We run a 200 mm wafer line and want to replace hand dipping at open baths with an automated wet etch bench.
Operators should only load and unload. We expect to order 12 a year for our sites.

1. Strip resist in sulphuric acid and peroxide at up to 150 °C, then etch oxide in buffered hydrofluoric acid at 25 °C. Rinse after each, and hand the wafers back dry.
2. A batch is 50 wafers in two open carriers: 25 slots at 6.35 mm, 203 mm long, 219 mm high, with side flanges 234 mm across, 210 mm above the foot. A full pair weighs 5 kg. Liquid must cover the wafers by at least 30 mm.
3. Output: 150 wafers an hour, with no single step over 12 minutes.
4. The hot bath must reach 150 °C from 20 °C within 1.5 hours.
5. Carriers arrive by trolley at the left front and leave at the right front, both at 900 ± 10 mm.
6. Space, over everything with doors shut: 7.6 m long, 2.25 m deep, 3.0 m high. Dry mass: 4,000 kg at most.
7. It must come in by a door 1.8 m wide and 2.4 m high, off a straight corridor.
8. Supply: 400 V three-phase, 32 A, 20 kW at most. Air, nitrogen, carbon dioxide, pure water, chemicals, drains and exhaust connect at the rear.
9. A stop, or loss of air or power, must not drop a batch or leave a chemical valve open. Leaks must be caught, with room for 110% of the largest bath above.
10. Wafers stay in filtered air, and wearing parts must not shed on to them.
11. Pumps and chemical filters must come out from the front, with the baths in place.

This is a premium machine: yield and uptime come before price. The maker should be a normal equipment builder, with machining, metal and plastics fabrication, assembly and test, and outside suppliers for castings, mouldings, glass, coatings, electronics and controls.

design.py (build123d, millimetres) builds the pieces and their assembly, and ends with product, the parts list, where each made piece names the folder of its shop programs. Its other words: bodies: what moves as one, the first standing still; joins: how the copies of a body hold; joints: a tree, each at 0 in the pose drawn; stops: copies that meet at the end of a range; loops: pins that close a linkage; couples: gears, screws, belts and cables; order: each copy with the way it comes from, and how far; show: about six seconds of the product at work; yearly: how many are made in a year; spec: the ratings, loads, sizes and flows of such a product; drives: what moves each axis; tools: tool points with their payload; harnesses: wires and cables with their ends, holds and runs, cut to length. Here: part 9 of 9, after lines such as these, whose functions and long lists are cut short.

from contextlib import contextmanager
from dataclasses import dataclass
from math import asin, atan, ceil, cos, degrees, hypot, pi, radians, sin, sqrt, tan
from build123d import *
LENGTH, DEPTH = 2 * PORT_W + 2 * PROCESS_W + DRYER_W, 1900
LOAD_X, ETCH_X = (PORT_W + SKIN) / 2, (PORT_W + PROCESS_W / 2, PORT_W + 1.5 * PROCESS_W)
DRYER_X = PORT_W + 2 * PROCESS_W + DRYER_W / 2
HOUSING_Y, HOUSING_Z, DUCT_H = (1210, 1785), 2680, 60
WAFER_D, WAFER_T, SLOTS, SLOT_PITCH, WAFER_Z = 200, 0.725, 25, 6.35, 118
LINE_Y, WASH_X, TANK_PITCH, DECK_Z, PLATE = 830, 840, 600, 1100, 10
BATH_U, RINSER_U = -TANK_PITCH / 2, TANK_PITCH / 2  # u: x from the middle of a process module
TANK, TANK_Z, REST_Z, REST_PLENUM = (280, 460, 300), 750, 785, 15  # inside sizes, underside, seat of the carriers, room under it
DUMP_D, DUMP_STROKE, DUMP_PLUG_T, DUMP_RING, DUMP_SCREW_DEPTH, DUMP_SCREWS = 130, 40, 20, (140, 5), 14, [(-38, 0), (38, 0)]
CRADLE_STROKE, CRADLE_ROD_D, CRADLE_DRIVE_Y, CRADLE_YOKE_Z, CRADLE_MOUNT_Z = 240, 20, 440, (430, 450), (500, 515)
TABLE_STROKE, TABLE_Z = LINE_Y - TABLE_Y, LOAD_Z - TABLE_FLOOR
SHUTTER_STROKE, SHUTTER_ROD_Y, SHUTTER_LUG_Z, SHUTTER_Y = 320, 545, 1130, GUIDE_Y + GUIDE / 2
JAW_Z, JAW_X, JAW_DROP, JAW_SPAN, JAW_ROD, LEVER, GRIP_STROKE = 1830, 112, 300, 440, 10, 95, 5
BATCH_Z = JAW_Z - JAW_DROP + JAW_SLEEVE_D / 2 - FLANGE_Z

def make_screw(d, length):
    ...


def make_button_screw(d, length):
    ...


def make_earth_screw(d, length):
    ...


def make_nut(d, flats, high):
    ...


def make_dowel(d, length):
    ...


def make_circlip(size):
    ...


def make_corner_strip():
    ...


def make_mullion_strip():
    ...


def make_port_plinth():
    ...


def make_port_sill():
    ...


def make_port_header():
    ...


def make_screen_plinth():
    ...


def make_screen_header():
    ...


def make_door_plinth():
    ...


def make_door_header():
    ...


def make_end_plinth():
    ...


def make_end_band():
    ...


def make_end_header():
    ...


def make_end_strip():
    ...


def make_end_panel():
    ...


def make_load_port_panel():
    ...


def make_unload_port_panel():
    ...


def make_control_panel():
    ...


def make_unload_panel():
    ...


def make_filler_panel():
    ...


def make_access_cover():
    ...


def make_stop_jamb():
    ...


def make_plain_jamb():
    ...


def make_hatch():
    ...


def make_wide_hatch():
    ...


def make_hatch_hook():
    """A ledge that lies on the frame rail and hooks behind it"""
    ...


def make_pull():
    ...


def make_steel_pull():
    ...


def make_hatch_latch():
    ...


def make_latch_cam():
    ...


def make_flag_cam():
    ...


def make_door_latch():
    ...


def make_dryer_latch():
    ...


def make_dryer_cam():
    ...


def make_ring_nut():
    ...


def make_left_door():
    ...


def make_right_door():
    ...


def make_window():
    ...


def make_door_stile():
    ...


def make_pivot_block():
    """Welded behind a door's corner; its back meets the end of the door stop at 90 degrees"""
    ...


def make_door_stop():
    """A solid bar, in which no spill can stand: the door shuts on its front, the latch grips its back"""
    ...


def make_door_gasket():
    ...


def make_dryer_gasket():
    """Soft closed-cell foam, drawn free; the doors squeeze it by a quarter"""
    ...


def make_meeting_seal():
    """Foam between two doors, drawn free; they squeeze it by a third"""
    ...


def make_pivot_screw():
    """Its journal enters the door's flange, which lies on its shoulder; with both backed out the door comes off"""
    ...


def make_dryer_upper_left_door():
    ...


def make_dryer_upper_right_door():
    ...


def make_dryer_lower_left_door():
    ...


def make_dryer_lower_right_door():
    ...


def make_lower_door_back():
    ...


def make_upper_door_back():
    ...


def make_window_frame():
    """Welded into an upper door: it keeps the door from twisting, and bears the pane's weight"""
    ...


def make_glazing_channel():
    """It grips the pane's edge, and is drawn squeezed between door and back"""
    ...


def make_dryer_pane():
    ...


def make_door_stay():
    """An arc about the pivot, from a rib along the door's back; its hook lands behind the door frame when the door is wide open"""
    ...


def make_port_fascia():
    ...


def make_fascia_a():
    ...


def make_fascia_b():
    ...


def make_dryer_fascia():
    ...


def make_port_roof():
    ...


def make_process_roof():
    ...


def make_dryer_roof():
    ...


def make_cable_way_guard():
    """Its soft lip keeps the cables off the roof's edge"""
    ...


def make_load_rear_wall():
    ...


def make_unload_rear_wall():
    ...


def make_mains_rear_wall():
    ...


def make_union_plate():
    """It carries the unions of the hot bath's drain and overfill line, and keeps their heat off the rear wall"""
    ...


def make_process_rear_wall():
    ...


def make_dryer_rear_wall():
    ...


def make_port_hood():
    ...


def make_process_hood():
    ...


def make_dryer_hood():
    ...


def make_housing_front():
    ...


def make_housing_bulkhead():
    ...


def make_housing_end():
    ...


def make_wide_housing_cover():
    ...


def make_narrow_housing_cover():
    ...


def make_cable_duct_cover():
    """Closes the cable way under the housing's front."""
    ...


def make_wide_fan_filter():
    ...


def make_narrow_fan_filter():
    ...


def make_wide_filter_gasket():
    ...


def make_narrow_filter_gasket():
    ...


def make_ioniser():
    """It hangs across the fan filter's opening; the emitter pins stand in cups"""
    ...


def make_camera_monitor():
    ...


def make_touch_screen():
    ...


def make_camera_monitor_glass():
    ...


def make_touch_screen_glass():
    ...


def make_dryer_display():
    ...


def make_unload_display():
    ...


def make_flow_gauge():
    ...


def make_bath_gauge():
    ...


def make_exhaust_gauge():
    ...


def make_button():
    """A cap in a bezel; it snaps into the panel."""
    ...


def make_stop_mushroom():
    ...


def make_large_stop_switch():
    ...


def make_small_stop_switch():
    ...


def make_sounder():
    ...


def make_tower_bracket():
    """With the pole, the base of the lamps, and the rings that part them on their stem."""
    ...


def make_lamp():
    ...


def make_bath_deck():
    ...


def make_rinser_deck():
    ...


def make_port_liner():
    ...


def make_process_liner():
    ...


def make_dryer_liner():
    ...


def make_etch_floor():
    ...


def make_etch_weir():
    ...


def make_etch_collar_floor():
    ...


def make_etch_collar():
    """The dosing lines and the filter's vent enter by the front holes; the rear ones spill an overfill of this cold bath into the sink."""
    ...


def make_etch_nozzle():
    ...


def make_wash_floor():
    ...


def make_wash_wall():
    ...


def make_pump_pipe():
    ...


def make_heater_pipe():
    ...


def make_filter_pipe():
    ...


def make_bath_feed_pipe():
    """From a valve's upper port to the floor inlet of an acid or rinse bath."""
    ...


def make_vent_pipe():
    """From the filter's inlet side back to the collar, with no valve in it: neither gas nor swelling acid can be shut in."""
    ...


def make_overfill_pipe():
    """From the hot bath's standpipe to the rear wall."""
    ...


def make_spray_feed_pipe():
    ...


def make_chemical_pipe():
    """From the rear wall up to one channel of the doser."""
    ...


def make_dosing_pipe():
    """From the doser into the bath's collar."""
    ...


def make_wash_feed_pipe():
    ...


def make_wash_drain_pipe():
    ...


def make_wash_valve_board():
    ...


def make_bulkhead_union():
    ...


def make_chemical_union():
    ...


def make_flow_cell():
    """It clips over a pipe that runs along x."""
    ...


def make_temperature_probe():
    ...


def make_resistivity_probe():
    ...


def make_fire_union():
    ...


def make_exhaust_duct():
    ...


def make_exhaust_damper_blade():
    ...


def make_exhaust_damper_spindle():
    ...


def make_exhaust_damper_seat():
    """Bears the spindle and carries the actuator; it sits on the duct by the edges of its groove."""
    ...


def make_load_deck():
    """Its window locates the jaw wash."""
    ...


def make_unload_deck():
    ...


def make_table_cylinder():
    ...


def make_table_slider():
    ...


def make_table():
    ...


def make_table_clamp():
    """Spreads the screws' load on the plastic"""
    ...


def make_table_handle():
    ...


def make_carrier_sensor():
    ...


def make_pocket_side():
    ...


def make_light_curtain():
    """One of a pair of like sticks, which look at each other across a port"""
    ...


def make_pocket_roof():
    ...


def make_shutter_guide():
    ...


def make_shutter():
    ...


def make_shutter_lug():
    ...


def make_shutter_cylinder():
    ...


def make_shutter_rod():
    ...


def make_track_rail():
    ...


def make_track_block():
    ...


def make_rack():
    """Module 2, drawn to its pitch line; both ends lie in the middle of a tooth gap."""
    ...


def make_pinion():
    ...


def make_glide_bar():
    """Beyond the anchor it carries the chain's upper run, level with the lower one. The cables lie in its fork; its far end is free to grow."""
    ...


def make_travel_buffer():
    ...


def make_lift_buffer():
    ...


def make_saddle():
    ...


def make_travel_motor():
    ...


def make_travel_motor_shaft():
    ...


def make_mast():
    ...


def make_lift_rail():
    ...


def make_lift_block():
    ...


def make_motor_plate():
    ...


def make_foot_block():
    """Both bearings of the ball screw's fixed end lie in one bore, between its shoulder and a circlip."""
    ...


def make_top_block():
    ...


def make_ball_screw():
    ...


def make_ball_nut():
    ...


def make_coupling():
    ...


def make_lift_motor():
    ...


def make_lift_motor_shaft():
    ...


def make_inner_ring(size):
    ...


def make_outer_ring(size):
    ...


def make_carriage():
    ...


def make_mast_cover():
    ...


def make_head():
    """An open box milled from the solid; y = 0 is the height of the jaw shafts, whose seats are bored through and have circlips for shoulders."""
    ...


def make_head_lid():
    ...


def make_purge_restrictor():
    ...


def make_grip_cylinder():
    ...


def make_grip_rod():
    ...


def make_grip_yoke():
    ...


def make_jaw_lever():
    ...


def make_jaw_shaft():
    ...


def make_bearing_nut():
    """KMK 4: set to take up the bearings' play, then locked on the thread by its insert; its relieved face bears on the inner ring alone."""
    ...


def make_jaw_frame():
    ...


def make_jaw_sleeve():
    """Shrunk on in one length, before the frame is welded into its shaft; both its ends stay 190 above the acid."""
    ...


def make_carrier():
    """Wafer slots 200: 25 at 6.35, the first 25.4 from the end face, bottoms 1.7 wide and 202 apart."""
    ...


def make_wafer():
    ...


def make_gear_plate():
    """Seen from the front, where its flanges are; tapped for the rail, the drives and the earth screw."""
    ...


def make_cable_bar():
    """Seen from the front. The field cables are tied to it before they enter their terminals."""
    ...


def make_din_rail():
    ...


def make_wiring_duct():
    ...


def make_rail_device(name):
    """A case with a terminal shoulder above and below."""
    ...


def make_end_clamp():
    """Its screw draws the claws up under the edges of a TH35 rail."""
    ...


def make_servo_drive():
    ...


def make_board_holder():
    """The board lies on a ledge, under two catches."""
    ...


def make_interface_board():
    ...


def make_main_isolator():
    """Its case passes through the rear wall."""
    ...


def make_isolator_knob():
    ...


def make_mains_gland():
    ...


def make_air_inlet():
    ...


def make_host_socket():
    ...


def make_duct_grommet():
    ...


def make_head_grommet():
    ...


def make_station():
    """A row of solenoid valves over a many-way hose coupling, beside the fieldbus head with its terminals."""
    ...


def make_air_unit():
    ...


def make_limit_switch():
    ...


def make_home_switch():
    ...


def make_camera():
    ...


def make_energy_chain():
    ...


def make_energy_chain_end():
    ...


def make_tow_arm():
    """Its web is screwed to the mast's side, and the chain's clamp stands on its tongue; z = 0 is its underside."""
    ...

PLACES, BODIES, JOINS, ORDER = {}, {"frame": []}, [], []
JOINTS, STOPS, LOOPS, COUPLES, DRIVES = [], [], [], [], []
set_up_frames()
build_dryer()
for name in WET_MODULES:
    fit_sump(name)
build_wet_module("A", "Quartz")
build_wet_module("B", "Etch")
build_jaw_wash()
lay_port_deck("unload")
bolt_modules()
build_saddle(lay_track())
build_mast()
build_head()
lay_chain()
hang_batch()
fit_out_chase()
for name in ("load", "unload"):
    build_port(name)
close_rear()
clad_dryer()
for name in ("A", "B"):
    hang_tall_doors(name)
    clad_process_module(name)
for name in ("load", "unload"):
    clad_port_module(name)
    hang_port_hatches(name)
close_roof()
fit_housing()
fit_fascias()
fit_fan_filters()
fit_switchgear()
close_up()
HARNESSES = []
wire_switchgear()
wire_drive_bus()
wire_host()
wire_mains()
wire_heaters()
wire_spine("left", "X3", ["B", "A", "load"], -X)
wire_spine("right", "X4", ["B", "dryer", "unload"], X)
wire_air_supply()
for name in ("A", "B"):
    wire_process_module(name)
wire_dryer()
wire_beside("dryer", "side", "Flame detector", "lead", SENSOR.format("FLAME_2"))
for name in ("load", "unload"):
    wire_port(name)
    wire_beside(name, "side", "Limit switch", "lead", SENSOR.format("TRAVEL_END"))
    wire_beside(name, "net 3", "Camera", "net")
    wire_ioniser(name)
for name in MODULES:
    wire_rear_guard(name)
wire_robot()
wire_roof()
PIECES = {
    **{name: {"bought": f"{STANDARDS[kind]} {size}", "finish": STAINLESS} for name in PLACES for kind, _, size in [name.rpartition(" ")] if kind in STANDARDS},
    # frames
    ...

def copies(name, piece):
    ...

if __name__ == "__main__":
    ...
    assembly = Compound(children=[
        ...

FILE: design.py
        *copies("Vent pipe", make_vent_pipe()),  # Vent pipe
        *copies("Overfill pipe", make_overfill_pipe()),  # Overfill pipe
        *copies("Pump pipe", make_pump_pipe()),  # Pump pipe
        *copies("Flow cell", make_flow_cell()),  # Flow cell
        *copies("Heater pipe", make_heater_pipe()),  # Heater pipe
        *copies("Filter pipe", make_filter_pipe()),  # Filter pipe
        *copies("Bath feed pipe", make_bath_feed_pipe()),  # Bath feed pipe
        *copies("Spray feed pipe", make_spray_feed_pipe()),  # Spray feed pipe
        *copies("Chemical pipe", make_chemical_pipe()),  # Chemical pipe
        *copies("Dosing pipe", make_dosing_pipe()),  # Dosing pipe
        *copies("Bath deck", make_bath_deck()),  # Bath deck
        *copies("Rinser deck", make_rinser_deck()),  # Rinser deck
        *copies("Temperature probe", make_temperature_probe()),  # Temperature probe
        *copies("Resistivity probe", make_resistivity_probe()),  # Resistivity probe
        *copies("Exhaust duct", make_exhaust_duct()),  # Exhaust duct
        *copies("Exhaust damper seat", make_exhaust_damper_seat()),  # Exhaust damper seat
        *copies("Exhaust damper spindle", make_exhaust_damper_spindle()),  # Exhaust damper spindle
        *copies("Exhaust damper blade", make_exhaust_damper_blade()),  # Exhaust damper blade
        *copies("Etch floor", make_etch_floor()),  # Etch floor
        *copies("Etch weir", make_etch_weir()),  # Etch weir
        *copies("Etch collar floor", make_etch_collar_floor()),  # Etch collar floor
        *copies("Etch collar", make_etch_collar()),  # Etch collar
        *copies("Etch nozzle", make_etch_nozzle()),  # Etch nozzle
        *copies("Wash valve board", make_wash_valve_board()),  # Wash valve board
        *copies("Load deck", make_load_deck()),  # Load deck
        *copies("Wash floor", make_wash_floor()),  # Wash floor
        *copies("Wash wall", make_wash_wall()),  # Wash wall
        *copies("Wash feed pipe", make_wash_feed_pipe()),  # Wash feed pipe
        *copies("Wash drain pipe", make_wash_drain_pipe()),  # Wash drain pipe
        *copies("Unload deck", make_unload_deck()),  # Unload deck
        *copies("Screw M10x20", make_screw(10, 20)),  # Screw M10x20
        *copies("Track block", make_track_block()),  # Track block
        *copies("Track rail", make_track_rail()),  # Track rail
        *copies("Rack", make_rack()),  # Rack
        *copies("Port liner", make_port_liner()),  # Port liner
        *copies("Process liner", make_process_liner()),  # Process liner
        *copies("Dryer liner", make_dryer_liner()),  # Dryer liner
        *copies("Travel buffer", make_travel_buffer()),  # Travel buffer
        *copies("Saddle", make_saddle()),  # Saddle
        *copies("Travel motor", make_travel_motor()),  # Travel motor
        *copies("Travel motor shaft", make_travel_motor_shaft()),  # Travel motor shaft
        *copies("Screw M5x20", make_screw(5, 20)),  # Screw M5x20
        *copies("Pinion", make_pinion()),  # Pinion
        *copies("Screw M6x30", make_screw(6, 30)),  # Screw M6x30
        *copies("Mast", make_mast()),  # Mast
        *copies("Lift block", make_lift_block()),  # Lift block
        *copies("Lift rail", make_lift_rail()),  # Lift rail
        *copies("Carriage", make_carriage()),  # Carriage
        *copies("Ball screw", make_ball_screw()),  # Ball screw
        *copies("Ball nut", make_ball_nut()),  # Ball nut
        *copies("Foot block", make_foot_block()),  # Foot block
        *copies("Bearing 6201 outer", make_outer_ring(6201)),  # Bearing 6201 outer
        *copies("Bearing 6201 inner", make_inner_ring(6201)),  # Bearing 6201 inner
        *copies("Circlip 32", make_circlip(32)),  # Circlip 32
        *copies("Lift buffer", make_lift_buffer()),  # Lift buffer
        *copies("Lock nut M12x1", make_nut(12, 18, 6)),  # Lock nut M12x1
        *copies("Top block", make_top_block()),  # Top block
        *copies("Coupling", make_coupling()),  # Coupling
        *copies("Motor plate", make_motor_plate()),  # Motor plate
        *copies("Lift motor", make_lift_motor()),  # Lift motor
        *copies("Lift motor shaft", make_lift_motor_shaft()),  # Lift motor shaft
        *copies("Mast cover", make_mast_cover()),  # Mast cover
        *copies("Button screw M4x12", make_button_screw(4, 12)),  # Button screw M4x12
        *copies("Head", make_head()),  # Head
        *copies("Grip cylinder", make_grip_cylinder()),  # Grip cylinder
        *copies("Grip rod", make_grip_rod()),  # Grip rod
        *copies("Screw M5x45", make_screw(5, 45)),  # Screw M5x45
        *copies("Purge restrictor", make_purge_restrictor()),  # Purge restrictor
        *copies("Grip yoke", make_grip_yoke()),  # Grip yoke
        *copies("Circlip 42", make_circlip(42)),  # Circlip 42
        *copies("Bearing 6004 outer", make_outer_ring(6004)),  # Bearing 6004 outer
        *copies("Bearing 6004 inner", make_inner_ring(6004)),  # Bearing 6004 inner
        *copies("Jaw lever", make_jaw_lever()),  # Jaw lever
        *copies("Jaw shaft", make_jaw_shaft()),  # Jaw shaft
        *copies("Jaw frame", make_jaw_frame()),  # Jaw frame
        *copies("Jaw sleeve", make_jaw_sleeve()),  # Jaw sleeve
        *copies("Bearing nut", make_bearing_nut()),  # Bearing nut
        *copies("Head lid", make_head_lid()),  # Head lid
        *copies("Head grommet", make_head_grommet()),  # Head grommet
        *copies("Home switch", make_home_switch()),  # Home switch
        *copies("Tow arm", make_tow_arm()),  # Tow arm
        *copies("Energy chain", make_energy_chain()),  # Energy chain
        *copies("Energy chain end", make_energy_chain_end()),  # Energy chain end
        *copies("Glide bar", make_glide_bar()),  # Glide bar
        *copies("Carrier", make_carrier()),  # Carrier
        *copies("Wafer", make_wafer()),  # Wafer
        *copies("Air unit", make_air_unit()),  # Air unit
        *copies("Station", make_station()),  # Station
        *copies("Earth screw M6x10", make_earth_screw(6, 10)),  # Earth screw M6x10
        *copies("Camera", make_camera()),  # Camera
        *copies("Limit switch", make_limit_switch()),  # Limit switch
        *copies("Table cylinder", make_table_cylinder()),  # Table cylinder
        *copies("Table slider", make_table_slider()),  # Table slider
        *copies("Table", make_table()),  # Table
        *copies("Table handle", make_table_handle()),  # Table handle
        *copies("Carrier sensor", make_carrier_sensor()),  # Carrier sensor
        *copies("Table clamp", make_table_clamp()),  # Table clamp
        *copies("Shutter guide", make_shutter_guide()),  # Shutter guide
        *copies("Pocket side", make_pocket_side()),  # Pocket side
        *copies("Shutter", make_shutter()),  # Shutter
        *copies("Shutter lug", make_shutter_lug()),  # Shutter lug
        *copies("Pocket roof", make_pocket_roof()),  # Pocket roof
        *copies("Light curtain", make_light_curtain()),  # Light curtain
        *copies("Shutter cylinder", make_shutter_cylinder()),  # Shutter cylinder
        *copies("Shutter rod", make_shutter_rod()),  # Shutter rod
        *copies("Load rear wall", make_load_rear_wall()),  # Load rear wall
        *copies("Mains rear wall", make_mains_rear_wall()),  # Mains rear wall
        *copies("Union plate", make_union_plate()),  # Union plate
        *copies("Process rear wall", make_process_rear_wall()),  # Process rear wall
        *copies("Dryer rear wall", make_dryer_rear_wall()),  # Dryer rear wall
        *copies("Unload rear wall", make_unload_rear_wall()),  # Unload rear wall
        *copies("Bulkhead union", make_bulkhead_union()),  # Bulkhead union
        *copies("Fire union", make_fire_union()),  # Fire union
        *copies("Chemical union", make_chemical_union()),  # Chemical union
        *copies("Host socket", make_host_socket()),  # Host socket
        *copies("Mains gland", make_mains_gland()),  # Mains gland
        *copies("Air inlet", make_air_inlet()),  # Air inlet
        *copies("Main isolator", make_main_isolator()),  # Main isolator
        *copies("Isolator knob", make_isolator_knob()),  # Isolator knob
        *copies("Dryer gasket", make_dryer_gasket()),  # Dryer gasket
        *copies("Dryer lower left door", make_dryer_lower_left_door()),  # Dryer lower left door
        *copies("Steel pull", make_steel_pull()),  # Steel pull
        *copies("Lower door back", make_lower_door_back()),  # Lower door back
        *copies("Door stay", make_door_stay()),  # Door stay
        *copies("Meeting seal", make_meeting_seal()),  # Meeting seal
        *copies("Pivot screw", make_pivot_screw()),  # Pivot screw
        *copies("Dryer lower right door", make_dryer_lower_right_door()),  # Dryer lower right door
        *copies("Dryer upper left door", make_dryer_upper_left_door()),  # Dryer upper left door
        *copies("Window frame", make_window_frame()),  # Window frame
        *copies("Dryer pane", make_dryer_pane()),  # Dryer pane
        *copies("Glazing channel", make_glazing_channel()),  # Glazing channel
        *copies("Upper door back", make_upper_door_back()),  # Upper door back
        *copies("Dryer upper right door", make_dryer_upper_right_door()),  # Dryer upper right door
        *copies("Dryer cam", make_dryer_cam()),  # Dryer cam
        *copies("Dryer latch", make_dryer_latch()),  # Dryer latch
        *copies("Dryer display", make_dryer_display()),  # Dryer display
        *copies("Door stop", make_door_stop()),  # Door stop
        *copies("Door gasket", make_door_gasket()),  # Door gasket
        *copies("Left door", make_left_door()),  # Left door
        *copies("Pivot block", make_pivot_block()),  # Pivot block
        *copies("Door stile", make_door_stile()),  # Door stile
        *copies("Window", make_window()),  # Window
        *copies("Pull", make_pull()),  # Pull
        *copies("Dowel 8x70", make_dowel(8, 70)),  # Dowel 8x70
        *copies("Flag cam", make_flag_cam()),  # Flag cam
        *copies("Door latch", make_door_latch()),  # Door latch
        *copies("Right door", make_right_door()),  # Right door
        *copies("Stop jamb", make_stop_jamb()),  # Stop jamb
        *copies("Large stop switch", make_large_stop_switch()),  # Large stop switch
        *copies("Stop mushroom", make_stop_mushroom()),  # Stop mushroom
        *copies("Ring nut", make_ring_nut()),  # Ring nut
        *copies("Plain jamb", make_plain_jamb()),  # Plain jamb
        *copies("Door plinth", make_door_plinth()),  # Door plinth
        *copies("Door header", make_door_header()),  # Door header
        *copies("Corner strip", make_corner_strip()),  # Corner strip
        *copies("Mullion strip", make_mullion_strip()),  # Mullion strip
        *copies("Port plinth", make_port_plinth()),  # Port plinth
        *copies("Port sill", make_port_sill()),  # Port sill
        *copies("Port header", make_port_header()),  # Port header
        *copies("Screen plinth", make_screen_plinth()),  # Screen plinth
        *copies("Screen header", make_screen_header()),  # Screen header
        *copies("Control panel", make_control_panel()),  # Control panel
        *copies("Small stop switch", make_small_stop_switch()),  # Small stop switch
        *copies("Camera monitor", make_camera_monitor()),  # Camera monitor
        *copies("Camera monitor glass", make_camera_monitor_glass()),  # Camera monitor glass
        *copies("Touch screen", make_touch_screen()),  # Touch screen
        *copies("Touch screen glass", make_touch_screen_glass()),  # Touch screen glass
        *copies("White button", make_button()),  # White button
        *copies("Red button", make_button()),  # Red button
        *copies("Load port panel", make_load_port_panel()),  # Load port panel
        *copies("Sounder", make_sounder()),  # Sounder
        *copies("Tower bracket", make_tower_bracket()),  # Tower bracket
        *copies("Green lamp", make_lamp()),  # Green lamp
        *copies("Amber lamp", make_lamp()),  # Amber lamp
        *copies("Red lamp", make_lamp()),  # Red lamp
        *copies("Filler panel", make_filler_panel()),  # Filler panel
        *copies("End strip", make_end_strip()),  # End strip
        *copies("End panel", make_end_panel()),  # End panel
        *copies("End plinth", make_end_plinth()),  # End plinth
        *copies("End band", make_end_band()),  # End band
        *copies("End header", make_end_header()),  # End header
        *copies("Access cover", make_access_cover()),  # Access cover
        *copies("Hatch", make_hatch()),  # Hatch
        *copies("Hatch hook", make_hatch_hook()),  # Hatch hook
        *copies("Latch cam", make_latch_cam()),  # Latch cam
        *copies("Hatch latch", make_hatch_latch()),  # Hatch latch
        *copies("Wide hatch", make_wide_hatch()),  # Wide hatch
        *copies("Unload panel", make_unload_panel()),  # Unload panel
        *copies("Unload display", make_unload_display()),  # Unload display
        *copies("Unload port panel", make_unload_port_panel()),  # Unload port panel
        *copies("Port roof", make_port_roof()),  # Port roof
        *copies("Wide filter gasket", make_wide_filter_gasket()),  # Wide filter gasket
        *copies("Ioniser", make_ioniser()),  # Ioniser
        *copies("Process roof", make_process_roof()),  # Process roof
        *copies("Cable way guard", make_cable_way_guard()),  # Cable way guard
        *copies("Dryer roof", make_dryer_roof()),  # Dryer roof
        *copies("Narrow filter gasket", make_narrow_filter_gasket()),  # Narrow filter gasket
        *copies("Housing end", make_housing_end()),  # Housing end
        *copies("Housing bulkhead", make_housing_bulkhead()),  # Housing bulkhead
        *copies("Gear plate", make_gear_plate()),  # Gear plate
        *copies("Cable bar", make_cable_bar()),  # Cable bar
        *copies("Housing front", make_housing_front()),  # Housing front
        *copies("Port hood", make_port_hood()),  # Port hood
        *copies("Process hood", make_process_hood()),  # Process hood
        *copies("Dryer hood", make_dryer_hood()),  # Dryer hood
        *copies("Cable duct cover", make_cable_duct_cover()),  # Cable duct cover
        *copies("Button screw M6x10", make_button_screw(6, 10)),  # Button screw M6x10
        *copies("Duct grommet", make_duct_grommet()),  # Duct grommet
        *copies("Port fascia", make_port_fascia()),  # Port fascia
        *copies("Button screw M5x10", make_button_screw(5, 10)),  # Button screw M5x10
        *copies("Fascia A", make_fascia_a()),  # Fascia A
        *copies("Flow gauge", make_flow_gauge()),  # Flow gauge
        *copies("Bath gauge", make_bath_gauge()),  # Bath gauge
        *copies("Fascia B", make_fascia_b()),  # Fascia B
        *copies("Exhaust gauge", make_exhaust_gauge()),  # Exhaust gauge
        *copies("Dryer fascia", make_dryer_fascia()),  # Dryer fascia
        *copies("Wide fan filter", make_wide_fan_filter()),  # Wide fan filter
        *copies("Screw M5x100", make_screw(5, 100)),  # Screw M5x100
        *copies("Narrow fan filter", make_narrow_fan_filter()),  # Narrow fan filter
        *copies("DIN rail", make_din_rail()),  # DIN rail
        *copies("Wiring duct", make_wiring_duct()),  # Wiring duct
        *copies("Contactor", make_rail_device("Contactor")),  # Contactor
        *copies("End clamp", make_end_clamp()),  # End clamp
        *copies("Breaker group", make_rail_device("Breaker group")),  # Breaker group
        *copies("Control breakers", make_rail_device("Control breakers")),  # Control breakers
        *copies("Terminal strip", make_rail_device("Terminal strip")),  # Terminal strip
        *copies("Heater relay", make_rail_device("Heater relay")),  # Heater relay
        *copies("Backup supply", make_rail_device("Backup supply")),  # Backup supply
        *copies("Power supply", make_rail_device("Power supply")),  # Power supply
        *copies("Fuse module", make_rail_device("Fuse module")),  # Fuse module
        *copies("Safety relay", make_rail_device("Safety relay")),  # Safety relay
        *copies("PLC", make_rail_device("PLC")),  # PLC
        *copies("Servo drive", make_servo_drive()),  # Servo drive
        *copies("Board holder", make_board_holder()),  # Board holder
        *copies("Interface board", make_interface_board()),  # Interface board
        *copies("Wide housing cover", make_wide_housing_cover()),  # Wide housing cover
        *copies("Narrow housing cover", make_narrow_housing_cover()),  # Narrow housing cover
    ])

DIP = REST_Z - BATCH_Z  # down on to a tank's rest
GUARD_DOORS = [entry["name"] for entry in JOINTS if entry["type"] == "hinge" and entry.get("holds_by") == "hand"]

product = {
    "name": "Automatic batch wet etch bench",
    "yearly": 12,
    "pieces": PIECES,
    "bodies": BODIES,
    "joins": JOINS,
    "joints": JOINTS,
    "stops": STOPS,
    "loops": LOOPS,
    "couples": COUPLES,
    "drives": DRIVES,
    "tools": [{"on": "Jaw frame-1", "at": [WASH_X, LINE_Y, BATCH_Z + WAFER_Z], "payload_kg": 6}],
    "order": ORDER,
    "harnesses": HARNESSES,
    "show": [
        {"move": {"lid A": 90, "load shutter": SHUTTER_STROKE, "unload shutter": SHUTTER_STROKE}, "seconds": 0.5},
        {"move": {"travel": ETCH_X[0] + BATH_U - WASH_X, "load table": TABLE_STROKE, "unload table": TABLE_STROKE}, "seconds": 0.9},
        {"move": {"lift": DIP, "dump A": -DUMP_STROKE, "cradle": -CRADLE_STROKE}, "seconds": 0.7},
        {"move": {"grip": -GRIP_STROKE}, "seconds": 0.2},
        {"move": {"grip": 0}, "seconds": 0.2},
        {"move": {"lift": 0, "dump A": 0, "cradle": 0, "dryer lid": 90}, "seconds": 0.7},
        {"move": {"travel": DRYER_X - WASH_X}, "seconds": 1.3},
        {"move": {"lift": DIP, "lid A": 0}, "seconds": 0.7},
        {"move": {f"{name} latch": 90 for name in GUARD_DOORS}, "seconds": 0.3},
        {"move": dict.fromkeys(GUARD_DOORS, 85), "seconds": 1},
    ],
    "spec": {
        "size": [LENGTH, None, HOUSING_Z],
        "grams": 3300000,
        "volts": 400,
        "watts": 16000,
        "hot": {"Heater-1": 150, "Heater-2": 25, "Gas heater-1": 80},
        "wafer": WAFER_D,
        "mates": [["Carrier-1", "wafer slots 200"], ["Wafer-1", "wafer 200"]],
        "wetted": ["Quartz floor-1", "Quartz side-1", "Hot carrier rest-1", "Bath feed pipe-1", "Carrier-1"],  # in bath A
        "meets": ["H2SO4", "H2O2"],
        "range_c": [20, 150],
    },
}
